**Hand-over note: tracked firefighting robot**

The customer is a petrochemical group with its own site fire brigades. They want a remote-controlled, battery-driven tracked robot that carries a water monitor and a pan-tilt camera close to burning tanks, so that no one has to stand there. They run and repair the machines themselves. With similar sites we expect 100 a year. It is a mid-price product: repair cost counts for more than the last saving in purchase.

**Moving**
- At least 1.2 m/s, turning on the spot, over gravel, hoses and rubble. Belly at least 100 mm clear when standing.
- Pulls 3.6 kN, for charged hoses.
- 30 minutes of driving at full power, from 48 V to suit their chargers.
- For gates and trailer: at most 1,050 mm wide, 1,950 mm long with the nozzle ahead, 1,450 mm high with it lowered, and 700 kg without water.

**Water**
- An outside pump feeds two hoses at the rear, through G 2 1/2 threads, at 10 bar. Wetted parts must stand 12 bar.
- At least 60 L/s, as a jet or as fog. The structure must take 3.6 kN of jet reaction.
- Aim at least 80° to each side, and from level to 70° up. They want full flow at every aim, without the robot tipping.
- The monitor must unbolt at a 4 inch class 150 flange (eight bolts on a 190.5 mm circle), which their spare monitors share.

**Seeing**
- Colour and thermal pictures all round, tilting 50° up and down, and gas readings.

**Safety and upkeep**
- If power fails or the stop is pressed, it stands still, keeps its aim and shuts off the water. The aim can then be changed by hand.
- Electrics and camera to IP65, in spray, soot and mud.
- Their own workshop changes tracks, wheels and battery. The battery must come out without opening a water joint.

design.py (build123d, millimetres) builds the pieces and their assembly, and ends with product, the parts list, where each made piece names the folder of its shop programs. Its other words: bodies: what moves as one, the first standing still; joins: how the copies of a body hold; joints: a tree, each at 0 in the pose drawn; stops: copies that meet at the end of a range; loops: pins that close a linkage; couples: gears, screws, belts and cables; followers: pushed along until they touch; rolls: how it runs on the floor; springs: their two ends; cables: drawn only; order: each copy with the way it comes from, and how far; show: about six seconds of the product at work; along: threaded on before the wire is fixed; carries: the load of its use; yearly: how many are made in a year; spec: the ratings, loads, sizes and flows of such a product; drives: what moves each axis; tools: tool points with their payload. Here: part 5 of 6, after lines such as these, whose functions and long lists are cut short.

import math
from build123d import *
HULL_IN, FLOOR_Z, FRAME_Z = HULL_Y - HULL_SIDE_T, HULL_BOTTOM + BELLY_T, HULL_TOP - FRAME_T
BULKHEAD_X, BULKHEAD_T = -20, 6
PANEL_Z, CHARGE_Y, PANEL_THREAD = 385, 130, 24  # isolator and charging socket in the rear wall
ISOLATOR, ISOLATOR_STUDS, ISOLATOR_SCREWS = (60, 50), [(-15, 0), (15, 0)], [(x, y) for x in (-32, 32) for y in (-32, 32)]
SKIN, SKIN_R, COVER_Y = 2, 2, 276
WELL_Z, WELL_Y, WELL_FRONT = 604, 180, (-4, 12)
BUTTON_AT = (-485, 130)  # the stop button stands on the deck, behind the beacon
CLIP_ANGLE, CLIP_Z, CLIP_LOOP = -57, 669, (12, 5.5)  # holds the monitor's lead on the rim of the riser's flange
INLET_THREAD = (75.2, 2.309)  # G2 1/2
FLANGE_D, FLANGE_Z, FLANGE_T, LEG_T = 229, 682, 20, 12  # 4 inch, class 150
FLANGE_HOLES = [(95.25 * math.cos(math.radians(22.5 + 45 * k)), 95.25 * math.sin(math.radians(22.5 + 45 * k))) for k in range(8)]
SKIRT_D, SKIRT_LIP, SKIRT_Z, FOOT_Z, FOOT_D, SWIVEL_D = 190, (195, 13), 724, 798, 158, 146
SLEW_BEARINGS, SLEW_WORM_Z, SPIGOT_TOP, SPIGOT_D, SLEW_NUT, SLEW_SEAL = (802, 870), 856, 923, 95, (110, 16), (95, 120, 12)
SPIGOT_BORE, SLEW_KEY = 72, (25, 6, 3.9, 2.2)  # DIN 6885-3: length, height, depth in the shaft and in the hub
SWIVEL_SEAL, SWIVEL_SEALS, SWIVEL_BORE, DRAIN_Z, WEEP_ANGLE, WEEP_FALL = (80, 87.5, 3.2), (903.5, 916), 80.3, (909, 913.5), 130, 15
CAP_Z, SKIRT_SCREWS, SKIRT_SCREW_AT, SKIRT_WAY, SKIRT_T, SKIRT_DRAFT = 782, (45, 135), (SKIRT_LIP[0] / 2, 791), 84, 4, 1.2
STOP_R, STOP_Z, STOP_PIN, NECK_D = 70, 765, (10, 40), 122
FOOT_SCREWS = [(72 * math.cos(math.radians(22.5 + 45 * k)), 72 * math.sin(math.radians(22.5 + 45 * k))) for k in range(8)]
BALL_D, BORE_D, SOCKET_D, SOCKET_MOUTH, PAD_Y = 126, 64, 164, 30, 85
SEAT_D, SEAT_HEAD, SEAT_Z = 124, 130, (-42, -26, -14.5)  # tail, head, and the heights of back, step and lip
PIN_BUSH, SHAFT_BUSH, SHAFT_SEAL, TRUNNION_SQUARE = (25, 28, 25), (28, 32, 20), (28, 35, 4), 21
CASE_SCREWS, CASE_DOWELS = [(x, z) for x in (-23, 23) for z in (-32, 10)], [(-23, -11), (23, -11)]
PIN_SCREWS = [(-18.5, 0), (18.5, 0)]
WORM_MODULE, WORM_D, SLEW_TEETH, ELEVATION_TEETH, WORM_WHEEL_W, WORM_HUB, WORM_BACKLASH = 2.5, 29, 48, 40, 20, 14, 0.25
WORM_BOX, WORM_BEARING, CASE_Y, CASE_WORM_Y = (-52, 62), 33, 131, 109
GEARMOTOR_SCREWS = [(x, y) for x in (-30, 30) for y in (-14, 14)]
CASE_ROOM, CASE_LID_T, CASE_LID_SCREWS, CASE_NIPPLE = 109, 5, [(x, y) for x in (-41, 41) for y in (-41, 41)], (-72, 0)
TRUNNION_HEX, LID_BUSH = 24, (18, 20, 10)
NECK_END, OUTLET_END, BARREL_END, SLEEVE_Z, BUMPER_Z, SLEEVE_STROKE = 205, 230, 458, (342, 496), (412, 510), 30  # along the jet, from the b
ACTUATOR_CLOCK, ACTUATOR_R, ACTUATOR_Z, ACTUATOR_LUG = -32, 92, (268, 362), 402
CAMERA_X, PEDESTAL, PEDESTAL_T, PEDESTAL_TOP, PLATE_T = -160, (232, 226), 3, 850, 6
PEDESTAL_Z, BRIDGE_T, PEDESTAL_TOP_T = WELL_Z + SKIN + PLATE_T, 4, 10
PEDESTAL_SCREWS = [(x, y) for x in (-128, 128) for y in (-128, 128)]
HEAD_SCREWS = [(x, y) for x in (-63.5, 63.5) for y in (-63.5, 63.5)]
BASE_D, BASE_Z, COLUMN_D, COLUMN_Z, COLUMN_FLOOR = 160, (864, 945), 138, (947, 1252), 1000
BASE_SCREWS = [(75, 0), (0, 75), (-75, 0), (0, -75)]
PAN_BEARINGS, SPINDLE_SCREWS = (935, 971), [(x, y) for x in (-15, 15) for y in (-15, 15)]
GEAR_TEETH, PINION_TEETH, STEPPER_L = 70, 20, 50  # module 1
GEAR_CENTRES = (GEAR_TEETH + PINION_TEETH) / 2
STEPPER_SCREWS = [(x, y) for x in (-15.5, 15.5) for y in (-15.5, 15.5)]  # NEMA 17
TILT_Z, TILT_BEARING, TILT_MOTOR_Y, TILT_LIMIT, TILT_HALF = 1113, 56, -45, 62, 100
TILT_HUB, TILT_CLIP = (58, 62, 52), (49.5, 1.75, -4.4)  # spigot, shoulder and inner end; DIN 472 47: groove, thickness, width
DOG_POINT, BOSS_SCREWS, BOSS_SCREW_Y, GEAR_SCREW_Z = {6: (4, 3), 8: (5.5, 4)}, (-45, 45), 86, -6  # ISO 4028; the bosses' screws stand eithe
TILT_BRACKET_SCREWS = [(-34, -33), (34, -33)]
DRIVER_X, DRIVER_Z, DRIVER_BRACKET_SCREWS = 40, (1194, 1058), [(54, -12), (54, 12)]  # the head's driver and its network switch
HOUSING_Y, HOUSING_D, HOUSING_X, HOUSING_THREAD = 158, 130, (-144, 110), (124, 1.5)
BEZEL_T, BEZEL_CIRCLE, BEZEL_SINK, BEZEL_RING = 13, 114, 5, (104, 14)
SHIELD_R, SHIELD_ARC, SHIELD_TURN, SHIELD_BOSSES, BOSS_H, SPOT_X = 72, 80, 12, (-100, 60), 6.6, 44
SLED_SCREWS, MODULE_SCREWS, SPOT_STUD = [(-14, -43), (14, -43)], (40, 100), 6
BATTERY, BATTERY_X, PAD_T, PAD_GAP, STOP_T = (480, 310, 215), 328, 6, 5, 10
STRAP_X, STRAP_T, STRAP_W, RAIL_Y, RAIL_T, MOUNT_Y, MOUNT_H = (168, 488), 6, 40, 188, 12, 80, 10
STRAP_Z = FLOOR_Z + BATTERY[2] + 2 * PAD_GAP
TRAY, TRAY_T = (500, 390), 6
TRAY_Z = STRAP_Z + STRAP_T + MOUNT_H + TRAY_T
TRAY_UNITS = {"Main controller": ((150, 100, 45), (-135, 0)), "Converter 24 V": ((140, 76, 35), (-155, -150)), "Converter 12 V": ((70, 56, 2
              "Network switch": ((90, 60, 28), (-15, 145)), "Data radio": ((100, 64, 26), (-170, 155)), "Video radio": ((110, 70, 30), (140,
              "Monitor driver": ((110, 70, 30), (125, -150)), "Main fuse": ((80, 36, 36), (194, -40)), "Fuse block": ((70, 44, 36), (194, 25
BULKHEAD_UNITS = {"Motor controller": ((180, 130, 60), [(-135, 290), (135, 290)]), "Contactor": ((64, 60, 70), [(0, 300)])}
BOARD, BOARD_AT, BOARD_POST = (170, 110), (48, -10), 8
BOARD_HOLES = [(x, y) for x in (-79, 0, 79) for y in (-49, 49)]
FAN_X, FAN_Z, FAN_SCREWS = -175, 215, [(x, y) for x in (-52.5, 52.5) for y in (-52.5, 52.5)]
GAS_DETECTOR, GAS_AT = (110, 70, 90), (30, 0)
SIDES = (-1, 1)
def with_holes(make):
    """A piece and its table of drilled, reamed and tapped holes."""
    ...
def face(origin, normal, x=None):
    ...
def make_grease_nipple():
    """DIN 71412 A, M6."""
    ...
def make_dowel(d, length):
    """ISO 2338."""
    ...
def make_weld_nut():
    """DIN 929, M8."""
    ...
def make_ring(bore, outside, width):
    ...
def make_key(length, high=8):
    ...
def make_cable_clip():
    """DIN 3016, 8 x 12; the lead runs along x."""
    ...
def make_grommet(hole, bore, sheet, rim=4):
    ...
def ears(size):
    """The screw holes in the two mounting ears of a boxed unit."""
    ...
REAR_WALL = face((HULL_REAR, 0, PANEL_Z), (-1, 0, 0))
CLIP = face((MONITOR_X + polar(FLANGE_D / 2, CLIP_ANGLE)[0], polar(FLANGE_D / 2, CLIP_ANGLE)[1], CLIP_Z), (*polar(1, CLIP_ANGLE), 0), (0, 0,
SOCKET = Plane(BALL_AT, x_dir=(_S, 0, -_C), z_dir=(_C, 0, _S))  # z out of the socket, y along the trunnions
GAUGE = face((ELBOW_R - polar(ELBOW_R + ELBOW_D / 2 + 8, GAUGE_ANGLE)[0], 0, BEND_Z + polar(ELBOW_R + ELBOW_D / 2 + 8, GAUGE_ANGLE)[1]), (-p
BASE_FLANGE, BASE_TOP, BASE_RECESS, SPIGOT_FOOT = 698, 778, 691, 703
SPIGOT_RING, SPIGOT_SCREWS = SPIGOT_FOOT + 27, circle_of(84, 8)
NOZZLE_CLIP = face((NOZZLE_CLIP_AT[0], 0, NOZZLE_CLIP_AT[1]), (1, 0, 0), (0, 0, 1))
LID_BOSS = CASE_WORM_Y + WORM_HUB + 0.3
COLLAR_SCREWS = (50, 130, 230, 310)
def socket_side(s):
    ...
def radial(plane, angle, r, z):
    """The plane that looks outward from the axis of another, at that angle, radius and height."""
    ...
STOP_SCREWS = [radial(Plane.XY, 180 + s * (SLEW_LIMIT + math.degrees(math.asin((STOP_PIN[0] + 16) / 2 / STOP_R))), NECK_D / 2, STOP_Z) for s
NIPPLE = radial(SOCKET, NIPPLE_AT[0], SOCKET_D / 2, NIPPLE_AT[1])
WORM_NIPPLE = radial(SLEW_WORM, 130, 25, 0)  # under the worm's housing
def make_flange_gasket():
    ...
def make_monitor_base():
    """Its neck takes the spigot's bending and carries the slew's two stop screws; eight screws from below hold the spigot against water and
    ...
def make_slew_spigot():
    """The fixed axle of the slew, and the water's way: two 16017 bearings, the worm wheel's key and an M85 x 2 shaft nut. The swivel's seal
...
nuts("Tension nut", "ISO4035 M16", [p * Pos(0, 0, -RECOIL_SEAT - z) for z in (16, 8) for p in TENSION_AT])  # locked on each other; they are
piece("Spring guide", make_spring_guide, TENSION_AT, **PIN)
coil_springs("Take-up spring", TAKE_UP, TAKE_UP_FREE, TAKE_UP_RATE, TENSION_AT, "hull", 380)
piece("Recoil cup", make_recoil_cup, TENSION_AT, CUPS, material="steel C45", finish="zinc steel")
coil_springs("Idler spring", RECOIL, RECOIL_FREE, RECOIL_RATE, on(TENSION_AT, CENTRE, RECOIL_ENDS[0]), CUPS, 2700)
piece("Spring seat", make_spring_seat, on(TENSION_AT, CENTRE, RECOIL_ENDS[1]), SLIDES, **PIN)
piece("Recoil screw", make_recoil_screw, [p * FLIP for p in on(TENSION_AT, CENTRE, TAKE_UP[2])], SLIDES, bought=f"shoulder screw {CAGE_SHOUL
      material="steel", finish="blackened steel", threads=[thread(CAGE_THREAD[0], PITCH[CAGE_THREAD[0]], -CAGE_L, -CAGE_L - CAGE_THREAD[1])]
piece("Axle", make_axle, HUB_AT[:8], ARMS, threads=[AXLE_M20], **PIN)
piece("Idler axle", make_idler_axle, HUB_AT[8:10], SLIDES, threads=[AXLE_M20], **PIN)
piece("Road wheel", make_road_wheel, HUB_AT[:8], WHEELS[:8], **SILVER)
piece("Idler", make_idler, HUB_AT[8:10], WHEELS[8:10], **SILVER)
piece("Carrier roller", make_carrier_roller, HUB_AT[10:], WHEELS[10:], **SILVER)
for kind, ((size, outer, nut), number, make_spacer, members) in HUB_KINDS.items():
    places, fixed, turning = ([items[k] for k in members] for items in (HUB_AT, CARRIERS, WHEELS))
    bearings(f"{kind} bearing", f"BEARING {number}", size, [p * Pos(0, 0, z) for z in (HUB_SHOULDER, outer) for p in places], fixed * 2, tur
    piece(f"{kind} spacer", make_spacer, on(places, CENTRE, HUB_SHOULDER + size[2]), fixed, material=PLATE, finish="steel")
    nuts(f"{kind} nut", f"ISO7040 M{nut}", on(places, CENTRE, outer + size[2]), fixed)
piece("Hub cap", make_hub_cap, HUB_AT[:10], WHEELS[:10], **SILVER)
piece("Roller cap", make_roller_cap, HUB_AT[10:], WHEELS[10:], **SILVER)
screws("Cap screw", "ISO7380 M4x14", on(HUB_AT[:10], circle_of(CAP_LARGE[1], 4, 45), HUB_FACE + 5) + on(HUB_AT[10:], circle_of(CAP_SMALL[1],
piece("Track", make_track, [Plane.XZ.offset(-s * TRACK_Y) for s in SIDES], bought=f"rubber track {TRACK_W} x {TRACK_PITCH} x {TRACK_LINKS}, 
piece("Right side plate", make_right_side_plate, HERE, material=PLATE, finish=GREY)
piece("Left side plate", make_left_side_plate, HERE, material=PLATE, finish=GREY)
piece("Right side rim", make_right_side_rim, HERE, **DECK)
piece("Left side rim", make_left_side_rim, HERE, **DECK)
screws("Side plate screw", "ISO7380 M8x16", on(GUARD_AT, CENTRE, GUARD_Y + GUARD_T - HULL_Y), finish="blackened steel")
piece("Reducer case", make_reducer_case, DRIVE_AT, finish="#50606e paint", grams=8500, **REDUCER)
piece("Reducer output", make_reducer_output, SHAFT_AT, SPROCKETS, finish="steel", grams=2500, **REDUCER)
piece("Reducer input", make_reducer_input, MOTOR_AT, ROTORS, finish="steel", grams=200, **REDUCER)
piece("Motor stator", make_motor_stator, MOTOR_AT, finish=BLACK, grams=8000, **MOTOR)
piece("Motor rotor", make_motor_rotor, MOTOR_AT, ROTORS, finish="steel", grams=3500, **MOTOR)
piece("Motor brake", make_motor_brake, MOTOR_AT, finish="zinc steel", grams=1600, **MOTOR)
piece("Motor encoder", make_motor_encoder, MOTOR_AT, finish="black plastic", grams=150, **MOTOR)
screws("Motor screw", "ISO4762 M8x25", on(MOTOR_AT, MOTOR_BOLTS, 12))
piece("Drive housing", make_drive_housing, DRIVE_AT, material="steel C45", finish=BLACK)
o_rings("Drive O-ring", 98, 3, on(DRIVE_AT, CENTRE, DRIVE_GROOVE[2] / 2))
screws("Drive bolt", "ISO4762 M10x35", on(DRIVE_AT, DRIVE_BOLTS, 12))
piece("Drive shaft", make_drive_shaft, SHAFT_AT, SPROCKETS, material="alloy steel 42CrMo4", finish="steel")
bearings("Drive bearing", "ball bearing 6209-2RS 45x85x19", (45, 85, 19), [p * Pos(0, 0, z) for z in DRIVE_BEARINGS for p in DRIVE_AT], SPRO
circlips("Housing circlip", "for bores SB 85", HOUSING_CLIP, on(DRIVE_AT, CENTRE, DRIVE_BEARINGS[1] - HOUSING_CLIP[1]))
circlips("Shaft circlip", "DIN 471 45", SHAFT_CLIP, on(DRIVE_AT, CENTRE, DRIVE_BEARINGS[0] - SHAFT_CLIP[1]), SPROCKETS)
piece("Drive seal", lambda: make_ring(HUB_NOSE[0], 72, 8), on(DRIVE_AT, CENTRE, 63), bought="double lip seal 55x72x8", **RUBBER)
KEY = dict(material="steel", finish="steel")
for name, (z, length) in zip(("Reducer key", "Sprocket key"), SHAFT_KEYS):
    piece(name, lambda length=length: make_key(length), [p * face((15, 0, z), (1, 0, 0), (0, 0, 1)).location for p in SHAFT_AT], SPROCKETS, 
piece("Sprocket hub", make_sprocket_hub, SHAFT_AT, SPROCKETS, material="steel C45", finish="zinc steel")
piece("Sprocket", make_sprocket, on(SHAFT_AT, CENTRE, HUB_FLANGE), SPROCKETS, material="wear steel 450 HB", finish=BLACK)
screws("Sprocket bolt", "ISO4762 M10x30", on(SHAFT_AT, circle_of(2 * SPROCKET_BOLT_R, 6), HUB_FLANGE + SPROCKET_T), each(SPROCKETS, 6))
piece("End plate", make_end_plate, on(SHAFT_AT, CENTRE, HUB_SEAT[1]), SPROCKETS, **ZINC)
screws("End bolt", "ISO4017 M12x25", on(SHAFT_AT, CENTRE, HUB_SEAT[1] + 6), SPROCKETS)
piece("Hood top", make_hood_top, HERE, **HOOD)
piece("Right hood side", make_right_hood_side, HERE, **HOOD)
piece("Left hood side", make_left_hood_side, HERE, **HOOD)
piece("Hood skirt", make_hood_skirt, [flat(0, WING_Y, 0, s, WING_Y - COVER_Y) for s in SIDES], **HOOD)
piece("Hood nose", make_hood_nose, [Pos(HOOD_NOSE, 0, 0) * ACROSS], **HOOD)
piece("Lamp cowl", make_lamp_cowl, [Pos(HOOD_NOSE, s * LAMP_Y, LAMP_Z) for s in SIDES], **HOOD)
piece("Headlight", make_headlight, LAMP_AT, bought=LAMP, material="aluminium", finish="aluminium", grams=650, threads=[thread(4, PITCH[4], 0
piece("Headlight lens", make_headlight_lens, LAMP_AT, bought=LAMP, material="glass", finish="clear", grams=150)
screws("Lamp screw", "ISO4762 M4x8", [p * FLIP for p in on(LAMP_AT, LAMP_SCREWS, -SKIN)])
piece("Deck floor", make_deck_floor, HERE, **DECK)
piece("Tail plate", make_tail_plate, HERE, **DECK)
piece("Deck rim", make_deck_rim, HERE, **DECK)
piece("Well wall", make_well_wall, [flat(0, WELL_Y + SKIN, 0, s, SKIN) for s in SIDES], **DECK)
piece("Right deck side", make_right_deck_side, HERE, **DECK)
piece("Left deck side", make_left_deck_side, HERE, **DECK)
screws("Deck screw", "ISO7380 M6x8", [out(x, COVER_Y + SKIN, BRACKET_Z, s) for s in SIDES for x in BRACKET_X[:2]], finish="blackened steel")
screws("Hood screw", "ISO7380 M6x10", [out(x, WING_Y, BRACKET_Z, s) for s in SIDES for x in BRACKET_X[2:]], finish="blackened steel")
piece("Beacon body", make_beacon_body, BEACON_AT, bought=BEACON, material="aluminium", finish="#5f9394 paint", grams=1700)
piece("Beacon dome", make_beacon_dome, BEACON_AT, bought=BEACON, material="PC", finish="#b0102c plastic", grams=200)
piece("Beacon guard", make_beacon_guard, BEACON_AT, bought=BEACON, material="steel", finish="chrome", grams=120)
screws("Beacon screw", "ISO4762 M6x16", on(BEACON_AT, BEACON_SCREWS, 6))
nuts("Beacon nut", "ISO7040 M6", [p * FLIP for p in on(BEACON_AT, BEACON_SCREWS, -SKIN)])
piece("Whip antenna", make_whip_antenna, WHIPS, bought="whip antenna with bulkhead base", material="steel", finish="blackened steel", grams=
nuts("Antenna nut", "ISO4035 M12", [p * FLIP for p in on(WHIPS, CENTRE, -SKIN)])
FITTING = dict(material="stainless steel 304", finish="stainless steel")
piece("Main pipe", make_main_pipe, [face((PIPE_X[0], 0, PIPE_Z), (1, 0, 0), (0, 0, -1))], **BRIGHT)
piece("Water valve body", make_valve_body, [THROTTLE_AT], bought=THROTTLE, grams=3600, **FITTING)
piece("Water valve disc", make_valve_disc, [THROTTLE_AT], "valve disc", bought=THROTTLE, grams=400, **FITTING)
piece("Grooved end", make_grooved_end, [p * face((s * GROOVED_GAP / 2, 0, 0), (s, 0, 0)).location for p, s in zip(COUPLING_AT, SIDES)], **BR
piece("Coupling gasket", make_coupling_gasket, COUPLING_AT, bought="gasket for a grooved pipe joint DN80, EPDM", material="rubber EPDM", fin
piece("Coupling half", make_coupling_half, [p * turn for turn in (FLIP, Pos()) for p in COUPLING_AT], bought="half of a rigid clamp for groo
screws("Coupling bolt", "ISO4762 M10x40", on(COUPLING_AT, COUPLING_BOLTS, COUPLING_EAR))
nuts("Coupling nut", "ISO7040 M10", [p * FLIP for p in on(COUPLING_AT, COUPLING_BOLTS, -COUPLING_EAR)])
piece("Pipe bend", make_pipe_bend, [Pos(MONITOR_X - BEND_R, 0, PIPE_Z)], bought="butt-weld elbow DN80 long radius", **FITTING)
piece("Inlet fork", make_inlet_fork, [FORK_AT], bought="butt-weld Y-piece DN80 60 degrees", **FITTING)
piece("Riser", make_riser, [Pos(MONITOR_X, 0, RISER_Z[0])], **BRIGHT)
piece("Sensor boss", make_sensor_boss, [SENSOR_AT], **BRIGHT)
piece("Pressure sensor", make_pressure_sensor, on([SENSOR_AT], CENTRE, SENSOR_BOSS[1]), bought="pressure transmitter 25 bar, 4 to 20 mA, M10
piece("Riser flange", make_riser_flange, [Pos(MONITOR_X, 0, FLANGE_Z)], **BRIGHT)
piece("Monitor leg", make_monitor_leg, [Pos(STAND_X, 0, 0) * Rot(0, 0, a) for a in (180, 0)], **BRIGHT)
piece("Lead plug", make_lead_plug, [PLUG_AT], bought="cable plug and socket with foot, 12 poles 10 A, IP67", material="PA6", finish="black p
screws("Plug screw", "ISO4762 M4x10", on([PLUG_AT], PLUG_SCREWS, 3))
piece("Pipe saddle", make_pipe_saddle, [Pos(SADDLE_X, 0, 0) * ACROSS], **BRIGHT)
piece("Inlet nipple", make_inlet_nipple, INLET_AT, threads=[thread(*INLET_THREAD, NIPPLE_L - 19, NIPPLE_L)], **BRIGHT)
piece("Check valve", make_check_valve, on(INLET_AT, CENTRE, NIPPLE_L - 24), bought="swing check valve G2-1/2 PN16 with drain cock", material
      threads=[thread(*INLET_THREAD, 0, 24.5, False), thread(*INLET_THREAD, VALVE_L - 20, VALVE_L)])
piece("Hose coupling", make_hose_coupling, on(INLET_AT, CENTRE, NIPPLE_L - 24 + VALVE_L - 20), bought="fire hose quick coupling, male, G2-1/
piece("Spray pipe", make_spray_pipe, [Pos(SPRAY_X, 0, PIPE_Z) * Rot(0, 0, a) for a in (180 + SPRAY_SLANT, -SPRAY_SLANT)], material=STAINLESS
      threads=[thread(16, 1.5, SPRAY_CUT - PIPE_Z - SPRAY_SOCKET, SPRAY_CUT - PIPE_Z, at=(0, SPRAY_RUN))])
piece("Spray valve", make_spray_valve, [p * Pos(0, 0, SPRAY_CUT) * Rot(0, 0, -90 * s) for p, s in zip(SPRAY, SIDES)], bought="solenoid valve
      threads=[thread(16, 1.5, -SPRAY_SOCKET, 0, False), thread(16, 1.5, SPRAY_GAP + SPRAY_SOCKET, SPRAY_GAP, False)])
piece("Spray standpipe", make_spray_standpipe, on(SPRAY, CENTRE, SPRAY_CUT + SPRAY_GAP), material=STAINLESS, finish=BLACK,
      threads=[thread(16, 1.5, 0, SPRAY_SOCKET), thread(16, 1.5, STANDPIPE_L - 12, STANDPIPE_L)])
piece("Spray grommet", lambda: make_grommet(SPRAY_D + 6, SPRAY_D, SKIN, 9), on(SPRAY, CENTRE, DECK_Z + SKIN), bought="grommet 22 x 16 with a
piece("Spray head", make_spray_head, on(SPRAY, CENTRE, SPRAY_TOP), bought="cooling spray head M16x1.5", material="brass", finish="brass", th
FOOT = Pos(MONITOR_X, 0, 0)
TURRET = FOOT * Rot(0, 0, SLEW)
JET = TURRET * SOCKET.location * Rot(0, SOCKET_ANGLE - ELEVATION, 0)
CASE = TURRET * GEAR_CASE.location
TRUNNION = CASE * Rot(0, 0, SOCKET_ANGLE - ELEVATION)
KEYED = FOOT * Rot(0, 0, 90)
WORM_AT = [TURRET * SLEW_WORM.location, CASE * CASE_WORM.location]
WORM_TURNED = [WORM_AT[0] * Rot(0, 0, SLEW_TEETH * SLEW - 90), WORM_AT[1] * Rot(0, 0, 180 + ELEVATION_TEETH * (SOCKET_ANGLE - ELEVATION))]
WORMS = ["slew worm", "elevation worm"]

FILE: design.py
CASTING, GEAR = dict(material="aluminium A356", finish="#e0141a paint"), dict(material="alloy steel 42CrMo4", finish="steel")
WORM_WHEEL = f"throated worm wheel, bronze CuSn12Ni, module {WORM_MODULE}, {{}} teeth, right-handed, for a single-start worm, with finished bore"
piece("Flange gasket", make_flange_gasket, squeezed([FOOT], FLANGE_Z), material="rubber EPDM", finish="black rubber")
piece("Monitor base", make_monitor_base, [FOOT], **ANODISED)
screws("Flange bolt", "ISO4017 M16x35", on([FOOT], FLANGE_HOLES, BASE_FLANGE))
screws("Slew stop screw", "ISO4762 M10x12", [FOOT * plane.location for plane in STOP_SCREWS])
piece("Slew spigot", make_slew_spigot, [KEYED], threads=[thread(85, 2, SLEW_BEARINGS[1] + 16, SLEW_BEARINGS[1] + 14 + SLEW_NUT[1])], **BRIGHT)
screws("Spigot screw", "ISO4762 M6x25", [p * FLIP for p in on([FOOT], SPIGOT_SCREWS, BASE_RECESS)])
o_rings("Base O-ring", 89, 3, on([FOOT], CENTRE, SPIGOT_RING), material="rubber EPDM")
piece("Swivel seal", make_swivel_seal, [TURRET * Pos(0, 0, z) for z in SWIVEL_SEALS], "turret", bought="rotary pressure seal {}x{}x{}, EPDM with a PTFE face".format(*SWIVEL_SEAL),
      material="rubber EPDM", finish="black rubber")
bearings("Slew bearing", "ball bearing 16017 85x130x14, stainless", (85, 130, 14), [FOOT * Pos(0, 0, z) for z in SLEW_BEARINGS], "hull", "turret", material="stainless steel", finish="steel")
piece("Slew spacer", make_slew_spacer, on([FOOT], CENTRE, SLEW_BEARINGS[0] + 14), **SILVER)
piece("Slew key", lambda: make_key(*SLEW_KEY[:2]), [KEYED * radial(Plane.XY, 0, 85 / 2 - SLEW_KEY[2], SLEW_WORM_Z).location], bought="parallel key DIN 6885-3 12x6x25", **KEY)
piece("Slew wheel", make_slew_wheel, on([KEYED], CENTRE, SLEW_WORM_Z), bought=WORM_WHEEL.format(SLEW_TEETH), **BRONZE)
piece("Slew nut", make_slew_nut, on([FOOT], CENTRE, SLEW_BEARINGS[1] + 14), bought="locking shaft nut KMK 17 M85x2", threads=[thread(85, 2, 0, SLEW_NUT[1], False)], **KEY)
piece("Elbow", make_elbow, [TURRET], "turret", **CASTING)
piece("Slew cap", make_slew_cap, [TURRET], "turret", **ANODISED)
piece("Slew seal", lambda: make_ring(*SLEW_SEAL), on([TURRET], CENTRE, CAP_Z + 1), "turret", bought="lip seal 95x120x12", **RUBBER)
piece("Slew stop pin", lambda: make_dowel(*STOP_PIN), [TURRET * Pos(-STOP_R, 0, FOOT_Z - STOP_PIN[1])], "turret", bought="ISO2338 10x40")
screws("Slew cap screw", "ISO4762 M6x25", [p * FLIP for p in on([TURRET], FOOT_SCREWS, CAP_Z)], "turret")
piece("Skirt", make_skirt, [TURRET * Rot(0, 0, a) for a in (0, 180)], "turret", material="aluminium A356", finish=BLACK)
screws("Skirt screw", "ISO7380 M4x25", [p * radial(Plane.XY, a, *SKIRT_SCREW_AT).location for p in AT["Skirt"] for a in SKIRT_SCREWS], "turret", "blackened steel")
piece("Worm", make_worm, WORM_TURNED[:1], WORMS[0], **GEAR)
piece("Elevation worm", make_elevation_worm, WORM_TURNED[1:], WORMS[1], **GEAR)
bearings("Worm bearing", "angular contact ball bearing 7202 15x35x11", (15, 35, 11), [p * Pos(0, 0, z) for z in (-WORM_BEARING - 11, WORM_BEARING) for p in WORM_AT], WORMS * 2, "turret", **KEY)
piece("Worm seal", lambda: make_ring(12, 25, 5), on(WORM_AT, CENTRE, WORM_SEAL), "turret", bought="lip seal 12x25x5", **RUBBER)

for k, (name, gearing) in enumerate((("Slew", "16:1, 192 rpm, 3.2 N m"), ("Elevation", "45:1, 67 rpm, 8.5 N m"))):
    unit = f"geared DC motor 24 V 80 W IP67 with multi-turn absolute encoder, {gearing}"
    piece(name + " motor", make_gearmotor_case, [WORM_AT[k]], "turret", bought=unit, material="aluminium", finish=BLACK, grams=1050)
    piece(name + " motor shaft", make_gearmotor_shaft, [WORM_TURNED[k]], WORMS[k], bought=unit, grams=150, **KEY)
screws("Gearmotor screw", "ISO4762 M5x12", on(WORM_AT, GEARMOTOR_SCREWS, WORM_BOX[1] + 6), "turret")
piece("Hand knob", make_hand_knob, [p * Pos(0, 0, z) for p, z in zip(WORM_TURNED, WORM_TAILS)], WORMS, bought="star knob 60, bore 12", material="PA6", finish="black plastic")
piece("Knob pin", lambda: make_ring(2.4, 4, 24), [p * face((-12, 0, KNOB_PIN), (1, 0, 0)).location for p in AT["Hand knob"]], WORMS, bought="spring pin ISO 8752 4x24", **KEY)
SEAT_AT = [TURRET * SOCKET.location]
piece("Ball seat", make_ball_seat, SEAT_AT, "turret", material="acetal (POM)", finish="white plastic")
o_rings("Seat O-ring", 118, 3, on(SEAT_AT, CENTRE, SEAT_Z[0] + 6), "turret", "rubber EPDM")
piece("Collar", make_collar, SEAT_AT, "turret", material="PA12", finish="#242628 plastic")
screws("Collar screw", "ISO7380 M4x10", [SEAT_AT[0] * radial(Plane.XY, a, SOCKET_D / 2 + 4, -4).location for a in COLLAR_SCREWS], "turret", "blackened steel")
piece("Outlet", make_outlet, [JET], "outlet", threads=[thread(*INLET_THREAD, NECK_GROOVE[1], OUTLET_END)], **CASTING)
bushes("Trunnion bush", PIN_BUSH, [JET * Plane.XZ.offset(TRUNNION_END).location], "outlet")
bushes("Shaft bush", SHAFT_BUSH, on([CASE], CENTRE, PAD_Y - SHAFT_BUSH[2]), "turret")
piece("Trunnion pin", make_trunnion_pin, [TURRET * socket_side(-1).location], "turret", material=STAINLESS, finish=BLACK)
screws("Trunnion screw", "ISO7380 M4x10", on(AT["Trunnion pin"], PIN_SCREWS, 4), "turret")
piece("Trunnion shaft", make_trunnion_shaft, [TRUNNION], "outlet", material="stainless steel 420", finish="stainless steel")
piece("Elevation wheel", make_elevation_wheel, on([TRUNNION], CENTRE, CASE_WORM_Y), "outlet", bought=WORM_WHEEL.format(ELEVATION_TEETH), **BRONZE)
piece("Gear case dowel", lambda: make_dowel(6, 16), on([CASE], [(z, x) for x, z in CASE_DOWELS], PAD_Y - 10), "turret", bought="ISO2338 6x16")
piece("Gear case", make_gear_case, [CASE], "turret", **ANODISED)
piece("Shaft seal", lambda: make_ring(*SHAFT_SEAL), on([CASE], CENTRE, PAD_Y + 6 - SHAFT_SEAL[2]), "turret", bought="lip seal 28x35x4", **RUBBER)
screws("Gear case screw", "ISO4762 M6x14", on([CASE], [(z, x) for x, z in CASE_SCREWS], PAD_Y + 6), "turret")
piece("Gear case lid", make_gear_case_lid, [CASE], "turret", **ANODISED)
piece("Lid bush", lambda: make_ring(*LID_BUSH), on([CASE], CENTRE, LID_BOSS), "turret", bought="plain bush ISO 3547 18x20x10, PTFE-lined", material="steel", finish="bronze")
screws("Gear lid screw", "ISO7380 M4x12", on([CASE], CASE_LID_SCREWS, CASE_Y + CASE_LID_T), "turret")
piece("Gauge", make_gauge, [TURRET * GAUGE.location], "turret", bought="pressure gauge 40 mm, 25 bar, M10x1", material="stainless steel", finish="chrome", grams=90, threads=[thread(10, 1, 0, -8)])
piece("Grease nipple", make_grease_nipple, [TURRET * NIPPLE.location, TURRET * WORM_NIPPLE.location, CASE * Pos(*CASE_NIPPLE, CASE_Y)], "turret", bought="grease nipple DIN 71412 A M6",
      threads=[thread(6, 1, 0, -5.5)], **FITTING)
NOZZLE_PLUG_AT = JET * NOZZLE_CLIP.location * face((0, *CLIP_LOOP), (1, 0, 0)).location
piece("Lead clip", make_cable_clip, [CLIP, JET * NOZZLE_CLIP.location], ["hull", "outlet"], bought="cable clamp DIN 3016 8x12, rubber-lined", material="stainless steel", finish="stainless steel")
screws("Clip screw", "ISO4762 M4x8", on(AT["Lead clip"], CENTRE, 1.5), BODY["Lead clip"])
piece("Nozzle plug", make_nozzle_plug, [NOZZLE_PLUG_AT], "outlet", bought="round cable plug and socket, 4 poles 4 A, IP67", material="brass", finish="chrome", grams=35)
piece("Spider", make_spider, on([JET], CENTRE, SPIDER_Z), "outlet", threads=[thread(*SPIDER_THREAD, 0, SPIDER_THREAD_L)], **BRIGHT)
piece("Stem", make_stem, [JET], "outlet", **BRIGHT)
piece("Baffle", make_baffle, [JET], "outlet", **ANODISED)
screws("Baffle screw", "ISO4762 M10x80", on([JET], CENTRE, BARREL_END + 14), "outlet")
piece("Barrel", make_barrel, [JET], "outlet", threads=[thread(*INLET_THREAD, NECK_GROOVE[1], OUTLET_END + 1, False), thread(*SPIDER_THREAD, SPIDER_Z, SPIDER_Z + SPIDER_THREAD_L + 2, False)], **ANODISED)
o_rings("Barrel O-ring", 71, 2.5, on([JET], CENTRE, sum(NECK_GROOVE) / 2), "outlet", "rubber EPDM")
o_rings("Sleeve O-ring", 94, 3, on([JET], CENTRE, BARREL_END - 22), "outlet", "rubber EPDM")
piece("Sleeve", make_sleeve, [JET], "sleeve", **ANODISED)
piece("Bumper", make_bumper, [JET], "sleeve", material="rubber EPDM", finish="black rubber")
PUSHER, PUSHER_AT = f"linear actuator 24 V 20 W IP67, 600 N, {SLEEVE_STROKE} mm, with limit switches", JET * ACTUATOR.location
piece("Actuator case", make_actuator_case, [PUSHER_AT], "outlet", bought=PUSHER, material="aluminium", finish=BLACK, grams=850)
piece("Actuator rod", make_actuator_rod, [PUSHER_AT], "sleeve", bought=PUSHER, material="stainless steel", finish=BLACK, grams=150)
screws("Actuator screw", "ISO4762 M6x20", [PUSHER_AT * radial(Plane.XY, 0, 66, z).location for z in ACTUATOR_SCREWS], "outlet")
screws("Sleeve screw", "ISO4762 M6x50", [PUSHER_AT * radial(Plane.XY, 0, 103, ACTUATOR_LUG).location], "sleeve")

# ---- Pedestal and camera
MAST = Pos(CAMERA_X, 0, 0)
piece("Pedestal bridge", make_pedestal_bridge, [MAST * Rot(0, 0, 90)], **HULL)
piece("Weld nut", make_weld_nut, [p * FLIP for p in on([MAST], PEDESTAL_SCREWS, WELL_Z - BRIDGE_T)], bought="weld nut DIN 929 M8", material="steel", finish=HULL_PAINT)
piece("Pedestal foot", make_pedestal_foot, on([MAST], CENTRE, WELL_Z + SKIN), material=PLATE, finish=GREY)
piece("Pedestal shell", make_pedestal_shell, [MAST], material=PLATE, finish=GREY)
piece("Pedestal back", make_pedestal_back, [MAST], material=PLATE, finish=GREY)
piece("Pedestal top", make_pedestal_top, on([MAST], CENTRE, PEDESTAL_TOP), material=PLATE, finish=GREY)
screws("Pedestal screw", "ISO4762 M8x20", on([MAST], PEDESTAL_SCREWS, PEDESTAL_Z))
piece("Pedestal grommet", lambda: make_grommet(60, 52, PEDESTAL_Z - WELL_Z + BRIDGE_T), on([MAST], [PEDESTAL_WAY], PEDESTAL_Z), bought="grommet 60 x 52", **RUBBER)
piece("Head plate", make_head_plate, [MAST], **POLISHED)
screws("Head screw", "ISO4762 M8x20", on([MAST], HEAD_SCREWS, BASE_Z[0] - 4))
piece("Pan base", make_pan_base, [MAST], **POLISHED)
screws("Base screw", "ISO4762 M5x18", [p * FLIP for p in on([MAST], BASE_SCREWS, PEDESTAL_TOP)])
bearings("Pan bearing", "BEARING 6005", (25, 47, 12), [MAST * Pos(0, 0, z) for z in PAN_BEARINGS], "column", "hull")
piece("Pan seal", lambda: make_ring(30, 47, 7), on([MAST], CENTRE, PAN_BEARINGS[1] + 13), bought="lip seal 30x47x7", **RUBBER)
piece("Pan spindle", make_pan_spindle, [MAST], "column", **BRIGHT)
circlips("Spindle circlip", "DIN 471 25", (23.9, 1.2, 3), on([MAST], CENTRE, SPINDLE_CLIP + 0.05), "column")
TILT_AT = [MAST * out(0, 0, TILT_Z, s) for s in SIDES]
STEPPER_AT = [MAST * Pos(GEAR_CENTRES, 0, BASE_Z[0]), MAST * face((0, TILT_MOTOR_Y, TILT_Z - GEAR_CENTRES), (0, 1, 0), (0, 0, -1)).location]
PINION_AT, PINIONS = on(STEPPER_AT, CENTRE, GEAR_Z), ["pan pinion", "tilt pinion"]
GEAR_AT = [p * Pos(-GEAR_CENTRES, 0, 0) * Rot(0, 0, 180 / GEAR_TEETH) for p in PINION_AT]
STEPPER = "stepper motor NEMA 17, 24 V 1 A, with planetary gearbox 27:1, 2.4 N m"

piece("Stepper case", make_stepper_case, STEPPER_AT, ["hull", "column"], bought=STEPPER, material="steel", finish="blackened steel", grams=330)
piece("Stepper shaft", make_stepper_shaft, STEPPER_AT, PINIONS, bought=STEPPER, grams=30, **KEY)
screws("Pan motor screw", "ISO4762 M3x20", [p * FLIP for p in on(STEPPER_AT[:1], STEPPER_SCREWS, -14)])
screws("Tilt motor screw", "ISO4762 M3x8", [p * FLIP for p in on(STEPPER_AT[1:], STEPPER_SCREWS, -3)], "column")
piece("Pinion", make_pinion, PINION_AT, PINIONS, material="steel C45", finish="steel")
screws("Pinion screw", "ISO4026 M3x4", [p * radial(Plane.XY, 0, 7.5, -3.5).location for p in PINION_AT], PINIONS)
piece("Head gear", make_head_gear, GEAR_AT, ["column", "cameras"], material="brass C360", finish="brass")
dog_screws("Gear screw", 6, 10, [p * radial(Plane.XY, 180, 12.5, GEAR_SCREW_Z).location for p in GEAR_AT], ["column", "cameras"])
screws("Home mark", "ISO4762 M5x8", [p * FLIP for p in on(GEAR_AT, [HOME_MARK])], ["column", "cameras"], "zinc steel")
SLIP_RING = dict(bought="capsule slip ring, 12 x 2 A and one Ethernet channel", material="PA6", finish="black plastic")
piece("Slip ring stator", make_slip_ring_stator, on([MAST], CENTRE, BASE_Z[0]), grams=30, **SLIP_RING)
piece("Slip ring rotor", make_slip_ring_rotor, on([MAST], CENTRE, BASE_Z[0]), "column", grams=10, **SLIP_RING)
screws("Slip ring screw", "ISO4762 M3x8", on([MAST], SLIP_RING_SCREWS, BASE_Z[0] + 3))
piece("Home switch", make_home_switch, [p * Pos(HOME_SWITCH[0] - GEAR_CENTRES, HOME_SWITCH[1]) for p in STEPPER_AT], ["hull", "column"],
      bought="inductive proximity switch M8x1, 24 V", material="brass", finish="chrome", grams=20, threads=[thread(8, 1, *SWITCH_ENDS)])
nuts("Switch nut", "ISO4035 M8x1", [p * Rot(0, 0, -12) for p in AT["Home switch"]], ["hull", "column"])
piece("Column", make_column, [MAST], "column", threads=[thread(132, 1.5, COLUMN_Z[1] - SEAT_DEPTH, COLUMN_Z[1] - SEAL_LAND, False)], **POLISHED)
piece("Column floor", make_column_floor, on([MAST], CENTRE, COLUMN_FLOOR), "column", **BRIGHT)
screws("Spindle screw", "ISO4762 M5x16", on([MAST], SPINDLE_SCREWS, COLUMN_FLOOR + 10), "column")
piece("Column cap", make_column_cap, on([MAST], CENTRE, COLUMN_Z[1]), "column", threads=[thread(132, 1.5, -CAP_DEPTH, -CAP_GROOVE[1])], **POLISHED)
o_rings("Column O-ring", 128, 2, on(AT["Column cap"], CENTRE, -sum(CAP_GROOVE) / 2), "column")
piece("Driver bracket", make_driver_bracket, [MAST], "column", **BRIGHT)
piece("Head driver", lambda: make_head_unit(24), [MAST * driver_face(DRIVER_Z[0]).location], "column", bought="two-axis stepper driver 24 V 2 A with home inputs and lamp output, RS-485",
      material="aluminium", finish="green plastic", grams=90)
piece("Head network switch", lambda: make_head_unit(14), [MAST * driver_face(DRIVER_Z[1]).location], "column", bought="three-port embedded Ethernet switch 24 V 1 W, passing its supply to the ports",
      material="aluminium", finish="green plastic", grams=40)
screws("Driver screw", "ISO4762 M3x8", on(AT["Head driver"] + AT["Head network switch"], DRIVER_SCREWS, 3), "column")
piece("Tilt hub", make_tilt_hub, TILT_AT, "column", **POLISHED)
circlips("Tilt circlip", "DIN 472 47", TILT_CLIP, on(TILT_AT, CENTRE, TILT_BEARING - TILT_CLIP[1]), "column")
bearings("Tilt bearing", "BEARING 6005", (25, 47, 12), on(TILT_AT, CENTRE, TILT_BEARING), "cameras", "column")
piece("Tilt seal", lambda: make_ring(30, 47, 7), on(TILT_AT, CENTRE, TILT_BEARING + 13), "column", bought="lip seal 30x47x7", **RUBBER)
piece("Tilt bracket", make_tilt_bracket, [MAST], "column", **BRIGHT)
screws("Tilt bracket screw", "ISO4762 M5x12", on([MAST], TILT_BRACKET_SCREWS + DRIVER_BRACKET_SCREWS, COLUMN_FLOOR + 13), "column")
piece("Tilt shaft", make_tilt_shaft, [TILT_AT[1] * Rot(0, 0, -90)], "cameras", **BRIGHT)
screws("Tilt stop screw", "ISO4762 M5x6", [AT["Tilt shaft"][0] * TILT_STOP.location], "cameras")
piece("Cable bush", lambda: make_ring(9.5, 12, 4), [MAST * Pos(0, -8, TILT_Z + 8.5)], "cameras", bought="cable bush 12 x 9.5", material="PA6", finish="black plastic")
BOSS_AT = [p * Rot(0, 0, 90 * s) for p, s in zip(TILT_AT, SIDES)]
piece("Housing boss", make_housing_boss, BOSS_AT, "cameras", **POLISHED)
dog_screws("Boss screw", 8, 16, [p * radial(Plane.XY, a, 12.5, BOSS_SCREW_Y).location for p in BOSS_AT for a in BOSS_SCREWS], "cameras")
EYE_AT = [MAST * Pos(0, s * HOUSING_Y, TILT_Z) for s in SIDES]
BEZEL_AT = on([p * ACROSS for p in EYE_AT], CENTRE, HOUSING_X[1])
SHIELD_AT = [p * Rot(-s * SHIELD_TURN, 0, 0) for p, s in zip(EYE_AT, SIDES)]
HOUSING_THREADS = [thread(*HOUSING_THREAD, HOUSING_X[0] + SEAL_LAND, HOUSING_X[0] + SEAT_DEPTH, False)]
piece("Right housing", make_right_housing, [EYE_AT[0] * ACROSS], "cameras", threads=HOUSING_THREADS, **POLISHED)
piece("Left housing", make_left_housing, [EYE_AT[1] * ACROSS * Rot(0, 0, 180)], "cameras", threads=HOUSING_THREADS, **POLISHED)
piece("Bezel ring", make_bezel_ring, BEZEL_AT, "cameras", **BRIGHT)
piece("Bezel", make_bezel, BEZEL_AT, "cameras", **POLISHED)
o_rings("Bezel O-ring", 100, 2, on(BEZEL_AT, CENTRE, -6.4), "cameras")
screws("Bezel screw", "ISO4762 M4x16", on(BEZEL_AT, BEZEL_SCREWS, BEZEL_T - BEZEL_SINK), "cameras", "blackened steel")
piece("Housing cap", make_housing_cap, [p * ACROSS * Pos(0, 0, HOUSING_X[0]) * FLIP for p in EYE_AT], "cameras", threads=[thread(*HOUSING_THREAD, -CAP_DEPTH, -CAP_GROOVE[1])], **POLISHED)
o_rings("Housing O-ring", 120, 2, on(AT["Housing cap"], CENTRE, -sum(CAP_GROOVE) / 2), "cameras")
piece("Zoom window", make_window, BEZEL_AT[:1], "cameras", bought="toughened glass window 78 x 8", material="glass", finish="clear")
piece("Thermal window", make_window, BEZEL_AT[1:], "cameras", bought="germanium window 78 x 8", material="glass", finish="#30343a plastic", grams=200)
piece("Camera sled", make_camera_sled, BEZEL_AT, "cameras", material="aluminium 5052-H32", finish="aluminium")
screws("Sled screw", "ISO4762 M4x8", [p * FLIP for p in on(BEZEL_AT, SLED_SCREWS, -16)], "cameras")
piece("Zoom camera", make_camera_module, BEZEL_AT[:1], "cameras", bought="30x zoom network camera module 24 V 5 W", material="aluminium", finish="black plastic", grams=300)
piece("Thermal camera", make_camera_module, BEZEL_AT[1:], "cameras", bought="thermal network camera module 24 V 3 W", material="aluminium", finish="black plastic", grams=280)
screws("Module screw", "ISO4762 M4x8", [p * face((0, -32, -z), (0, -1, 0)).location for p in BEZEL_AT for z in MODULE_SCREWS], "cameras")
SPOT_AT = EYE_AT[0] * Pos(SPOT_X, 0, 0)
piece("Weld boss", make_weld_boss, on(SHIELD_AT, [(x, 0) for x in SHIELD_BOSSES], HOUSING_D / 2) + [SPOT_AT * FLIP * Pos(0, 0, HOUSING_D / 2)], "cameras", **POLISHED)
piece("Sun shield", make_sun_shield, SHIELD_AT, "cameras", **POLISHED)
screws("Shield screw", "ISO7380 M5x8", on(SHIELD_AT, [(x, 0) for x in SHIELD_BOSSES], SHIELD_R + 1.5), "cameras")
piece("Spot lamp", make_spot_lamp, on([SPOT_AT], CENTRE, -HOUSING_D / 2 - BOSS_H), "cameras", bought="LED spot lamp 24 V 5 W IP68, on a hollow swivel stud", material="stainless steel", finish="chrome", grams=260, threads=[thread(5, 0.8, 0, SPOT_STUD)])

# ---- Electrics
piece("Battery", make_battery, [Pos(BATTERY_X, 0, FLOOR_Z + PAD_GAP)], bought="lithium battery 48 V 100 Ah, 350 A peak, with protection, management and thermistors", material="steel", finish="#27486e paint", grams=45000)
piece("Battery pad", make_battery_pad, [Pos(x, 0, z) for z in (FLOOR_Z, STRAP_Z - PAD_T) for x in STRAP_X], **RUBBER)
piece("Battery strap", make_battery_strap, [Pos(x, 0, 0) * Rot(0, 0, 90) for x in STRAP_X], **ZINC)
screws("Strap screw", "ISO4762 M8x16", on(STRAP_FEET, CENTRE, RAIL_T + STRAP_T))
TRAY_AT = Pos(BATTERY_X, 0, TRAY_Z)
piece("Rubber mount", make_rubber_mount, on([TRAY_AT], TRAY_MOUNTS, -TRAY_T - MOUNT_H), bought="anti-vibration mount 20x10, M6 stud and M6 nut", material="steel", finish="black rubber", grams=18, threads=[thread(6, 1, 0, -STRAP_T)])
piece("Tray", make_tray, [TRAY_AT], material="aluminium 5052-H32", finish="aluminium")
screws("Tray screw", "ISO7380 M6x12", on([TRAY_AT], TRAY_MOUNTS))
RATINGS = {"Main controller": ("vehicle controller 12 V 8 W with CAN, RS-485, Ethernet, analogue inputs and attitude sensor", 600),
           "Converter 24 V": ("DC-DC converter 48 V to 24 V 30 A with enable input", 750), "Converter 12 V": ("DC-DC converter 48 V to 12 V 5 A, fused", 200),
           "Network switch": ("Ethernet switch 12 V 3 W", 180), "Data radio": ("data radio 12 V 5 W", 220), "Video radio": ("video radio 12 V 12 W", 320),
           "Monitor driver": ("two-channel DC motor driver 24 V 2 x 10 A with current limit, ramps, encoder inputs and CAN", 300),
           "Motor controller": ("brushless motor controller 48 V 80 A, 160 A peak, with brake output and CAN", 1900), "Contactor": ("contactor 48 V 400 A with precharge, coil 48 V", 450),
           "Main fuse": ("fuse 250 A 80 V in its holder", 150), "Fuse block": ("fuse block 80 V with fuses of 20 A, 5 A and 2 A", 120),
           "Minus bar": ("insulated bus bar 80 V 100 A with four studs", 80)}
for name, (size, spot) in TRAY_UNITS.items():
    piece(name, lambda size=size: make_unit(size), on([TRAY_AT], [spot]), bought=RATINGS[name][0], material="aluminium", finish="aluminium", grams=RATINGS[name][1])
for name, (size, spots) in BULKHEAD_UNITS.items():
    piece(name, lambda size=size: make_unit(size), [face((BULKHEAD_X, y, z), (-1, 0, 0), (0, 0, 1)) for y, z in spots], bought=RATINGS[name][0], material="aluminium", finish="black plastic", grams=RATINGS[name][1])
piece("Gas detector", lambda: make_unit(GAS_DETECTOR), [MAST * Pos(*GAS_AT, PEDESTAL_Z) * Rot(0, 0, 90)], bought="six-gas detector 24 V 3 W, RS-485", material="aluminium", finish="black plastic", grams=900)
screws("Unit screw", "ISO4762 M5x10", [p for name, (size, _) in TRAY_UNITS.items() for p in on(AT[name], ears(size), 3)])
screws("Bulkhead screw", "ISO4762 M5x10", [p for name, (size, _) in BULKHEAD_UNITS.items() for p in on(AT[name], ears(size), 3)])
screws("Detector screw", "ISO4762 M5x8", on(AT["Gas detector"], ears(GAS_DETECTOR), 3))
BOARD_PLACE = TRAY_AT * Pos(*BOARD_AT, BOARD_POST)
piece("Board post", make_board_post, on([BOARD_PLACE], BOARD_HOLES, -BOARD_POST), bought="hexagon spacer M3 x 8, male and female", material="brass", finish="brass", threads=[thread(3, 0.5, 0, -5)])
piece("Relay board", make_relay_board, [BOARD_PLACE], material="FR4", finish="green")
screws("Board screw", "ISO4762 M3x6", on([BOARD_PLACE], BOARD_HOLES, 1.6))
piece("Fan", make_fan, on(AT["Fan bracket"], CENTRE, 4), bought="fan 120 mm 24 V 6 W", material="PBT-GF30", finish="black plastic", grams=180)
screws("Fan screw", "ISO4762 M4x30", on(AT["Fan"], FAN_SCREWS, 25))
PANEL_DEVICE = dict(material="aluminium", grams=220, threads=[thread(PANEL_THREAD, 1.5, 0, -16)])
piece("Stop button", make_stop_button, [Pos(*BUTTON_AT, WELL_Z + SKIN)], bought="flameproof emergency stop button 48 V 6 A, two break contacts", finish="red plastic", **PANEL_DEVICE)
nuts("Stop button nut", "ISO4035 M24x1.5", [Pos(*BUTTON_AT, WELL_Z) * FLIP])
piece("Isolator", make_isolator, [REAR_WALL], bought="battery isolator switch 48 V 350 A, IP67", material="PA6-GF30", finish="black plastic", grams=400)
screws("Isolator screw", "ISO4762 M5x12", on([REAR_WALL], ISOLATOR_SCREWS, 6))
piece("Charging socket", make_charging_socket, on([REAR_WALL], [(CHARGE_Y, 0)]), bought="charging socket 58 V 30 A with cap", finish="aluminium", **PANEL_DEVICE)


def copies(name):
    """Builds a piece, and gives its copies in their places. A bought unit's tapped holes are entered as its threads."""
    make, facts = PIECES[name]
    part, holes = with_holes(make)
    if "bought" in facts and holes:
        facts["threads"] = facts.get("threads", []) + [{"male": False, "d": h["d"], "pitch": h["pitch"], "from": h["at"], "to": h["at"] + h["along"] * h["depth"]} for h in holes if h["pitch"]]
    return [place * part for place in AT[name]]


if __name__ == "__main__":
    assembly = Compound(children=[
        *copies("Hull side"),  # Hull side
        *copies("Idler pad"),  # Idler pad
        *copies("Belly"),  # Belly
        *copies("Top frame"),  # Top frame
        *copies("Bulkhead"),  # Bulkhead
        *copies("Cover bracket"),  # Cover bracket
        *copies("Strap block"),  # Strap block
        *copies("Battery stop"),  # Battery stop
        *copies("Tension lug"),  # Tension lug
        *copies("Lug gusset"),  # Lug gusset
        *copies("Side rib"),  # Side rib
        *copies("Tow eye"),  # Tow eye
        *copies("Fan bracket"),  # Fan bracket
        *copies("Stand lug"),  # Stand lug
        *copies("Saddle lug"),  # Saddle lug
        *copies("Lid gasket"),  # Lid gasket
        *copies("Rear lid"),  # Rear lid
        *copies("Front lid"),  # Front lid
        *copies("Lid screw"),  # Lid screw
        *copies("Bridge screw"),  # Bridge screw
        *copies("Stand screw"),  # Stand screw
        *copies("Saddle screw"),  # Saddle screw
        *copies("Bulkhead grommet"),  # Bulkhead grommet
        *copies("Gland"),  # Gland
        *copies("Pivot pin"),  # Pivot pin
        *copies("Roller stub"),  # Roller stub
        *copies("Damper post"),  # Damper post
        *copies("Side plate post"),  # Side plate post
        *copies("Stub nut"),  # Stub nut
        *copies("Post nut"),  # Post nut
        *copies("Swing arm"),  # Swing arm
        *copies("Pivot bush"),  # Pivot bush
        *copies("Damper pin"),  # Damper pin
        *copies("Pivot washer"),  # Pivot washer
        *copies("Pivot screw"),  # Pivot screw
        *copies("Damper body"),  # Damper body
        *copies("Damper rod"),  # Damper rod
        *copies("Spring"),  # Spring
        *copies("Damper bush"),  # Damper bush
        *copies("Damper washer"),  # Damper washer
        *copies("Damper screw"),  # Damper screw
        *copies("Slide strip"),  # Slide strip
        *copies("Idler slide"),  # Idler slide
        *copies("Push arm"),  # Push arm
        *copies("Slide bush"),  # Slide bush
        *copies("Slide bolt"),  # Slide bolt
        *copies("Tension screw"),  # Tension screw
        *copies("Tension nut"),  # Tension nut
        *copies("Spring guide"),  # Spring guide
        *copies("Take-up spring"),  # Take-up spring
        *copies("Recoil cup"),  # Recoil cup
        *copies("Idler spring"),  # Idler spring
        *copies("Spring seat"),  # Spring seat
        *copies("Recoil screw"),  # Recoil screw
        *copies("Axle"),  # Axle
        *copies("Idler axle"),  # Idler axle
        *copies("Road wheel"),  # Road wheel
        *copies("Idler"),  # Idler
        *copies("Carrier roller"),  # Carrier roller
        *copies("Wheel bearing inner"),  # Wheel bearing inner
        *copies("Wheel bearing outer"),  # Wheel bearing outer
        *copies("Wheel spacer"),  # Wheel spacer
        *copies("Wheel nut"),  # Wheel nut
        *copies("Roller bearing inner"),  # Roller bearing inner
        *copies("Roller bearing outer"),  # Roller bearing outer
        *copies("Roller spacer"),  # Roller spacer
        *copies("Roller nut"),  # Roller nut
        *copies("Hub cap"),  # Hub cap
        *copies("Roller cap"),  # Roller cap
        *copies("Cap screw"),  # Cap screw
        *copies("Track"),  # Track
        *copies("Right side plate"),  # Right side plate
        *copies("Left side plate"),  # Left side plate
        *copies("Right side rim"),  # Right side rim
        *copies("Left side rim"),  # Left side rim
        *copies("Side plate screw"),  # Side plate screw
        *copies("Reducer case"),  # Reducer case
        *copies("Reducer output"),  # Reducer output
        *copies("Reducer input"),  # Reducer input
        *copies("Motor stator"),  # Motor stator
        *copies("Motor rotor"),  # Motor rotor
        *copies("Motor brake"),  # Motor brake
        *copies("Motor encoder"),  # Motor encoder
        *copies("Motor screw"),  # Motor screw
        *copies("Drive housing"),  # Drive housing
        *copies("Drive O-ring"),  # Drive O-ring
        *copies("Drive bolt"),  # Drive bolt
        *copies("Drive shaft"),  # Drive shaft
        *copies("Drive bearing inner"),  # Drive bearing inner
        *copies("Drive bearing outer"),  # Drive bearing outer
        *copies("Housing circlip"),  # Housing circlip
        *copies("Shaft circlip"),  # Shaft circlip
        *copies("Drive seal"),  # Drive seal
        *copies("Reducer key"),  # Reducer key
        *copies("Sprocket key"),  # Sprocket key
        *copies("Sprocket hub"),  # Sprocket hub
        *copies("Sprocket"),  # Sprocket
        *copies("Sprocket bolt"),  # Sprocket bolt
        *copies("End plate"),  # End plate
        *copies("End bolt"),  # End bolt
        *copies("Hood top"),  # Hood top
        *copies("Right hood side"),  # Right hood side
        *copies("Left hood side"),  # Left hood side
        *copies("Hood skirt"),  # Hood skirt
        *copies("Hood nose"),  # Hood nose
        *copies("Lamp cowl"),  # Lamp cowl
        *copies("Headlight"),  # Headlight
        *copies("Headlight lens"),  # Headlight lens
        *copies("Lamp screw"),  # Lamp screw
        *copies("Deck floor"),  # Deck floor
        *copies("Tail plate"),  # Tail plate
        *copies("Deck rim"),  # Deck rim
        *copies("Well wall"),  # Well wall
        *copies("Right deck side"),  # Right deck side
        *copies("Left deck side"),  # Left deck side
        *copies("Deck screw"),  # Deck screw
        *copies("Hood screw"),  # Hood screw
        *copies("Beacon body"),  # Beacon body
        *copies("Beacon dome"),  # Beacon dome
        *copies("Beacon guard"),  # Beacon guard
        *copies("Beacon screw"),  # Beacon screw
        *copies("Beacon nut"),  # Beacon nut
        *copies("Whip antenna"),  # Whip antenna
        *copies("Antenna nut"),  # Antenna nut
        *copies("Main pipe"),  # Main pipe
        *copies("Water valve body"),  # Water valve body
        *copies("Water valve disc"),  # Water valve disc
        *copies("Grooved end"),  # Grooved end
        *copies("Coupling gasket"),  # Coupling gasket
        *copies("Coupling half"),  # Coupling half
        *copies("Coupling bolt"),  # Coupling bolt
        *copies("Coupling nut"),  # Coupling nut
        *copies("Pipe bend"),  # Pipe bend
        *copies("Inlet fork"),  # Inlet fork
        *copies("Riser"),  # Riser
        *copies("Sensor boss"),  # Sensor boss
        *copies("Pressure sensor"),  # Pressure sensor
        *copies("Riser flange"),  # Riser flange
        *copies("Monitor leg"),  # Monitor leg
        *copies("Lead plug"),  # Lead plug
        *copies("Plug screw"),  # Plug screw
        *copies("Pipe saddle"),  # Pipe saddle
        *copies("Inlet nipple"),  # Inlet nipple
        *copies("Check valve"),  # Check valve
        *copies("Hose coupling"),  # Hose coupling
        *copies("Spray pipe"),  # Spray pipe
        *copies("Spray valve"),  # Spray valve
        *copies("Spray standpipe"),  # Spray standpipe
        *copies("Spray grommet"),  # Spray grommet
        *copies("Spray head"),  # Spray head
        *copies("Flange gasket"),  # Flange gasket
        *copies("Monitor base"),  # Monitor base
        *copies("Flange bolt"),  # Flange bolt
        *copies("Slew stop screw"),  # Slew stop screw
        *copies("Slew spigot"),  # Slew spigot
        *copies("Spigot screw"),  # Spigot screw
        *copies("Base O-ring"),  # Base O-ring
        *copies("Swivel seal"),  # Swivel seal
        *copies("Slew bearing inner"),  # Slew bearing inner
        *copies("Slew bearing outer"),  # Slew bearing outer
        *copies("Slew spacer"),  # Slew spacer
        *copies("Slew key"),  # Slew key
        *copies("Slew wheel"),  # Slew wheel
        *copies("Slew nut"),  # Slew nut
        *copies("Elbow"),  # Elbow
        *copies("Slew cap"),  # Slew cap
        *copies("Slew seal"),  # Slew seal
        *copies("Slew stop pin"),  # Slew stop pin
        *copies("Slew cap screw"),  # Slew cap screw
        *copies("Skirt"),  # Skirt
        *copies("Skirt screw"),  # Skirt screw
        *copies("Worm"),  # Worm
        *copies("Elevation worm"),  # Elevation worm
        *copies("Worm bearing inner"),  # Worm bearing inner
        *copies("Worm bearing outer"),  # Worm bearing outer
        *copies("Worm seal"),  # Worm seal
        *copies("Slew motor"),  # Slew motor
        *copies("Slew motor shaft"),  # Slew motor shaft
        *copies("Elevation motor"),  # Elevation motor
        *copies("Elevation motor shaft"),  # Elevation motor shaft
        *copies("Gearmotor screw"),  # Gearmotor screw
        *copies("Hand knob"),  # Hand knob
        *copies("Knob pin"),  # Knob pin
        *copies("Ball seat"),  # Ball seat
        *copies("Seat O-ring"),  # Seat O-ring
        *copies("Collar"),  # Collar
        *copies("Collar screw"),  # Collar screw
        *copies("Outlet"),  # Outlet
        *copies("Trunnion bush"),  # Trunnion bush
        *copies("Shaft bush"),  # Shaft bush
        *copies("Trunnion pin"),  # Trunnion pin
        *copies("Trunnion screw"),  # Trunnion screw
        *copies("Trunnion shaft"),  # Trunnion shaft
        *copies("Elevation wheel"),  # Elevation wheel
        *copies("Gear case dowel"),  # Gear case dowel
        *copies("Gear case"),  # Gear case
        *copies("Shaft seal"),  # Shaft seal
        *copies("Gear case screw"),  # Gear case screw
        *copies("Gear case lid"),  # Gear case lid
        *copies("Lid bush"),  # Lid bush
        *copies("Gear lid screw"),  # Gear lid screw
        *copies("Gauge"),  # Gauge
        *copies("Grease nipple"),  # Grease nipple
        *copies("Lead clip"),  # Lead clip
        *copies("Clip screw"),  # Clip screw
        *copies("Nozzle plug"),  # Nozzle plug
        *copies("Spider"),  # Spider
        *copies("Stem"),  # Stem
        *copies("Baffle"),  # Baffle
        *copies("Baffle screw"),  # Baffle screw
        *copies("Barrel"),  # Barrel
        *copies("Barrel O-ring"),  # Barrel O-ring
        *copies("Sleeve O-ring"),  # Sleeve O-ring
        *copies("Sleeve"),  # Sleeve
        *copies("Bumper"),  # Bumper
        *copies("Actuator case"),  # Actuator case
        *copies("Actuator rod"),  # Actuator rod
        *copies("Actuator screw"),  # Actuator screw
        *copies("Sleeve screw"),  # Sleeve screw
        *copies("Pedestal bridge"),  # Pedestal bridge
        *copies("Weld nut"),  # Weld nut
        *copies("Pedestal foot"),  # Pedestal foot
        *copies("Pedestal shell"),  # Pedestal shell
        *copies("Pedestal back"),  # Pedestal back
        *copies("Pedestal top"),  # Pedestal top
        *copies("Pedestal screw"),  # Pedestal screw
        *copies("Pedestal grommet"),  # Pedestal grommet
        *copies("Head plate"),  # Head plate
        *copies("Head screw"),  # Head screw
        *copies("Pan base"),  # Pan base
        *copies("Base screw"),  # Base screw
        *copies("Pan bearing inner"),  # Pan bearing inner
        *copies("Pan bearing outer"),  # Pan bearing outer
        *copies("Pan seal"),  # Pan seal
        *copies("Pan spindle"),  # Pan spindle
        *copies("Spindle circlip"),  # Spindle circlip
        *copies("Stepper case"),  # Stepper case
        *copies("Stepper shaft"),  # Stepper shaft
        *copies("Pan motor screw"),  # Pan motor screw
        *copies("Tilt motor screw"),  # Tilt motor screw
        *copies("Pinion"),  # Pinion
        *copies("Pinion screw"),  # Pinion screw
        *copies("Head gear"),  # Head gear
        *copies("Gear screw"),  # Gear screw
        *copies("Home mark"),  # Home mark
        *copies("Slip ring stator"),  # Slip ring stator
        *copies("Slip ring rotor"),  # Slip ring rotor
        *copies("Slip ring screw"),  # Slip ring screw
        *copies("Home switch"),  # Home switch
        *copies("Switch nut"),  # Switch nut
        *copies("Column"),  # Column
        *copies("Column floor"),  # Column floor
        *copies("Spindle screw"),  # Spindle screw
        *copies("Column cap"),  # Column cap
        *copies("Column O-ring"),  # Column O-ring
        *copies("Driver bracket"),  # Driver bracket
        *copies("Head driver"),  # Head driver
        *copies("Head network switch"),  # Head network switch
        *copies("Driver screw"),  # Driver screw
        *copies("Tilt hub"),  # Tilt hub
        *copies("Tilt circlip"),  # Tilt circlip
        *copies("Tilt bearing inner"),  # Tilt bearing inner
        *copies("Tilt bearing outer"),  # Tilt bearing outer
        *copies("Tilt seal"),  # Tilt seal
        *copies("Tilt bracket"),  # Tilt bracket
        *copies("Tilt bracket screw"),  # Tilt bracket screw
        *copies("Tilt shaft"),  # Tilt shaft
        *copies("Tilt stop screw"),  # Tilt stop screw
        *copies("Cable bush"),  # Cable bush
        *copies("Housing boss"),  # Housing boss
        *copies("Boss screw"),  # Boss screw
        *copies("Right housing"),  # Right housing
        *copies("Left housing"),  # Left housing
        *copies("Bezel ring"),  # Bezel ring
        *copies("Bezel"),  # Bezel
        *copies("Bezel O-ring"),  # Bezel O-ring
        *copies("Bezel screw"),  # Bezel screw
        *copies("Housing cap"),  # Housing cap
        *copies("Housing O-ring"),  # Housing O-ring
        *copies("Zoom window"),  # Zoom window
        *copies("Thermal window"),  # Thermal window
        *copies("Camera sled"),  # Camera sled
        *copies("Sled screw"),  # Sled screw
        *copies("Zoom camera"),  # Zoom camera
        *copies("Thermal camera"),  # Thermal camera
        *copies("Module screw"),  # Module screw
        *copies("Weld boss"),  # Weld boss
        *copies("Sun shield"),  # Sun shield
        *copies("Shield screw"),  # Shield screw
        *copies("Spot lamp"),  # Spot lamp
        *copies("Battery"),  # Battery
        *copies("Battery pad"),  # Battery pad
        *copies("Battery strap"),  # Battery strap
        *copies("Strap screw"),  # Strap screw
        *copies("Rubber mount"),  # Rubber mount
        *copies("Tray"),  # Tray
        *copies("Tray screw"),  # Tray screw
        *copies("Main controller"),  # Main controller
        *copies("Converter 24 V"),  # Converter 24 V
        *copies("Converter 12 V"),  # Converter 12 V
        *copies("Network switch"),  # Network switch
        *copies("Data radio"),  # Data radio
        *copies("Video radio"),  # Video radio
        *copies("Monitor driver"),  # Monitor driver
        *copies("Main fuse"),  # Main fuse
        *copies("Fuse block"),  # Fuse block
        *copies("Minus bar"),  # Minus bar
        *copies("Motor controller"),  # Motor controller
        *copies("Contactor"),  # Contactor
        *copies("Gas detector"),  # Gas detector
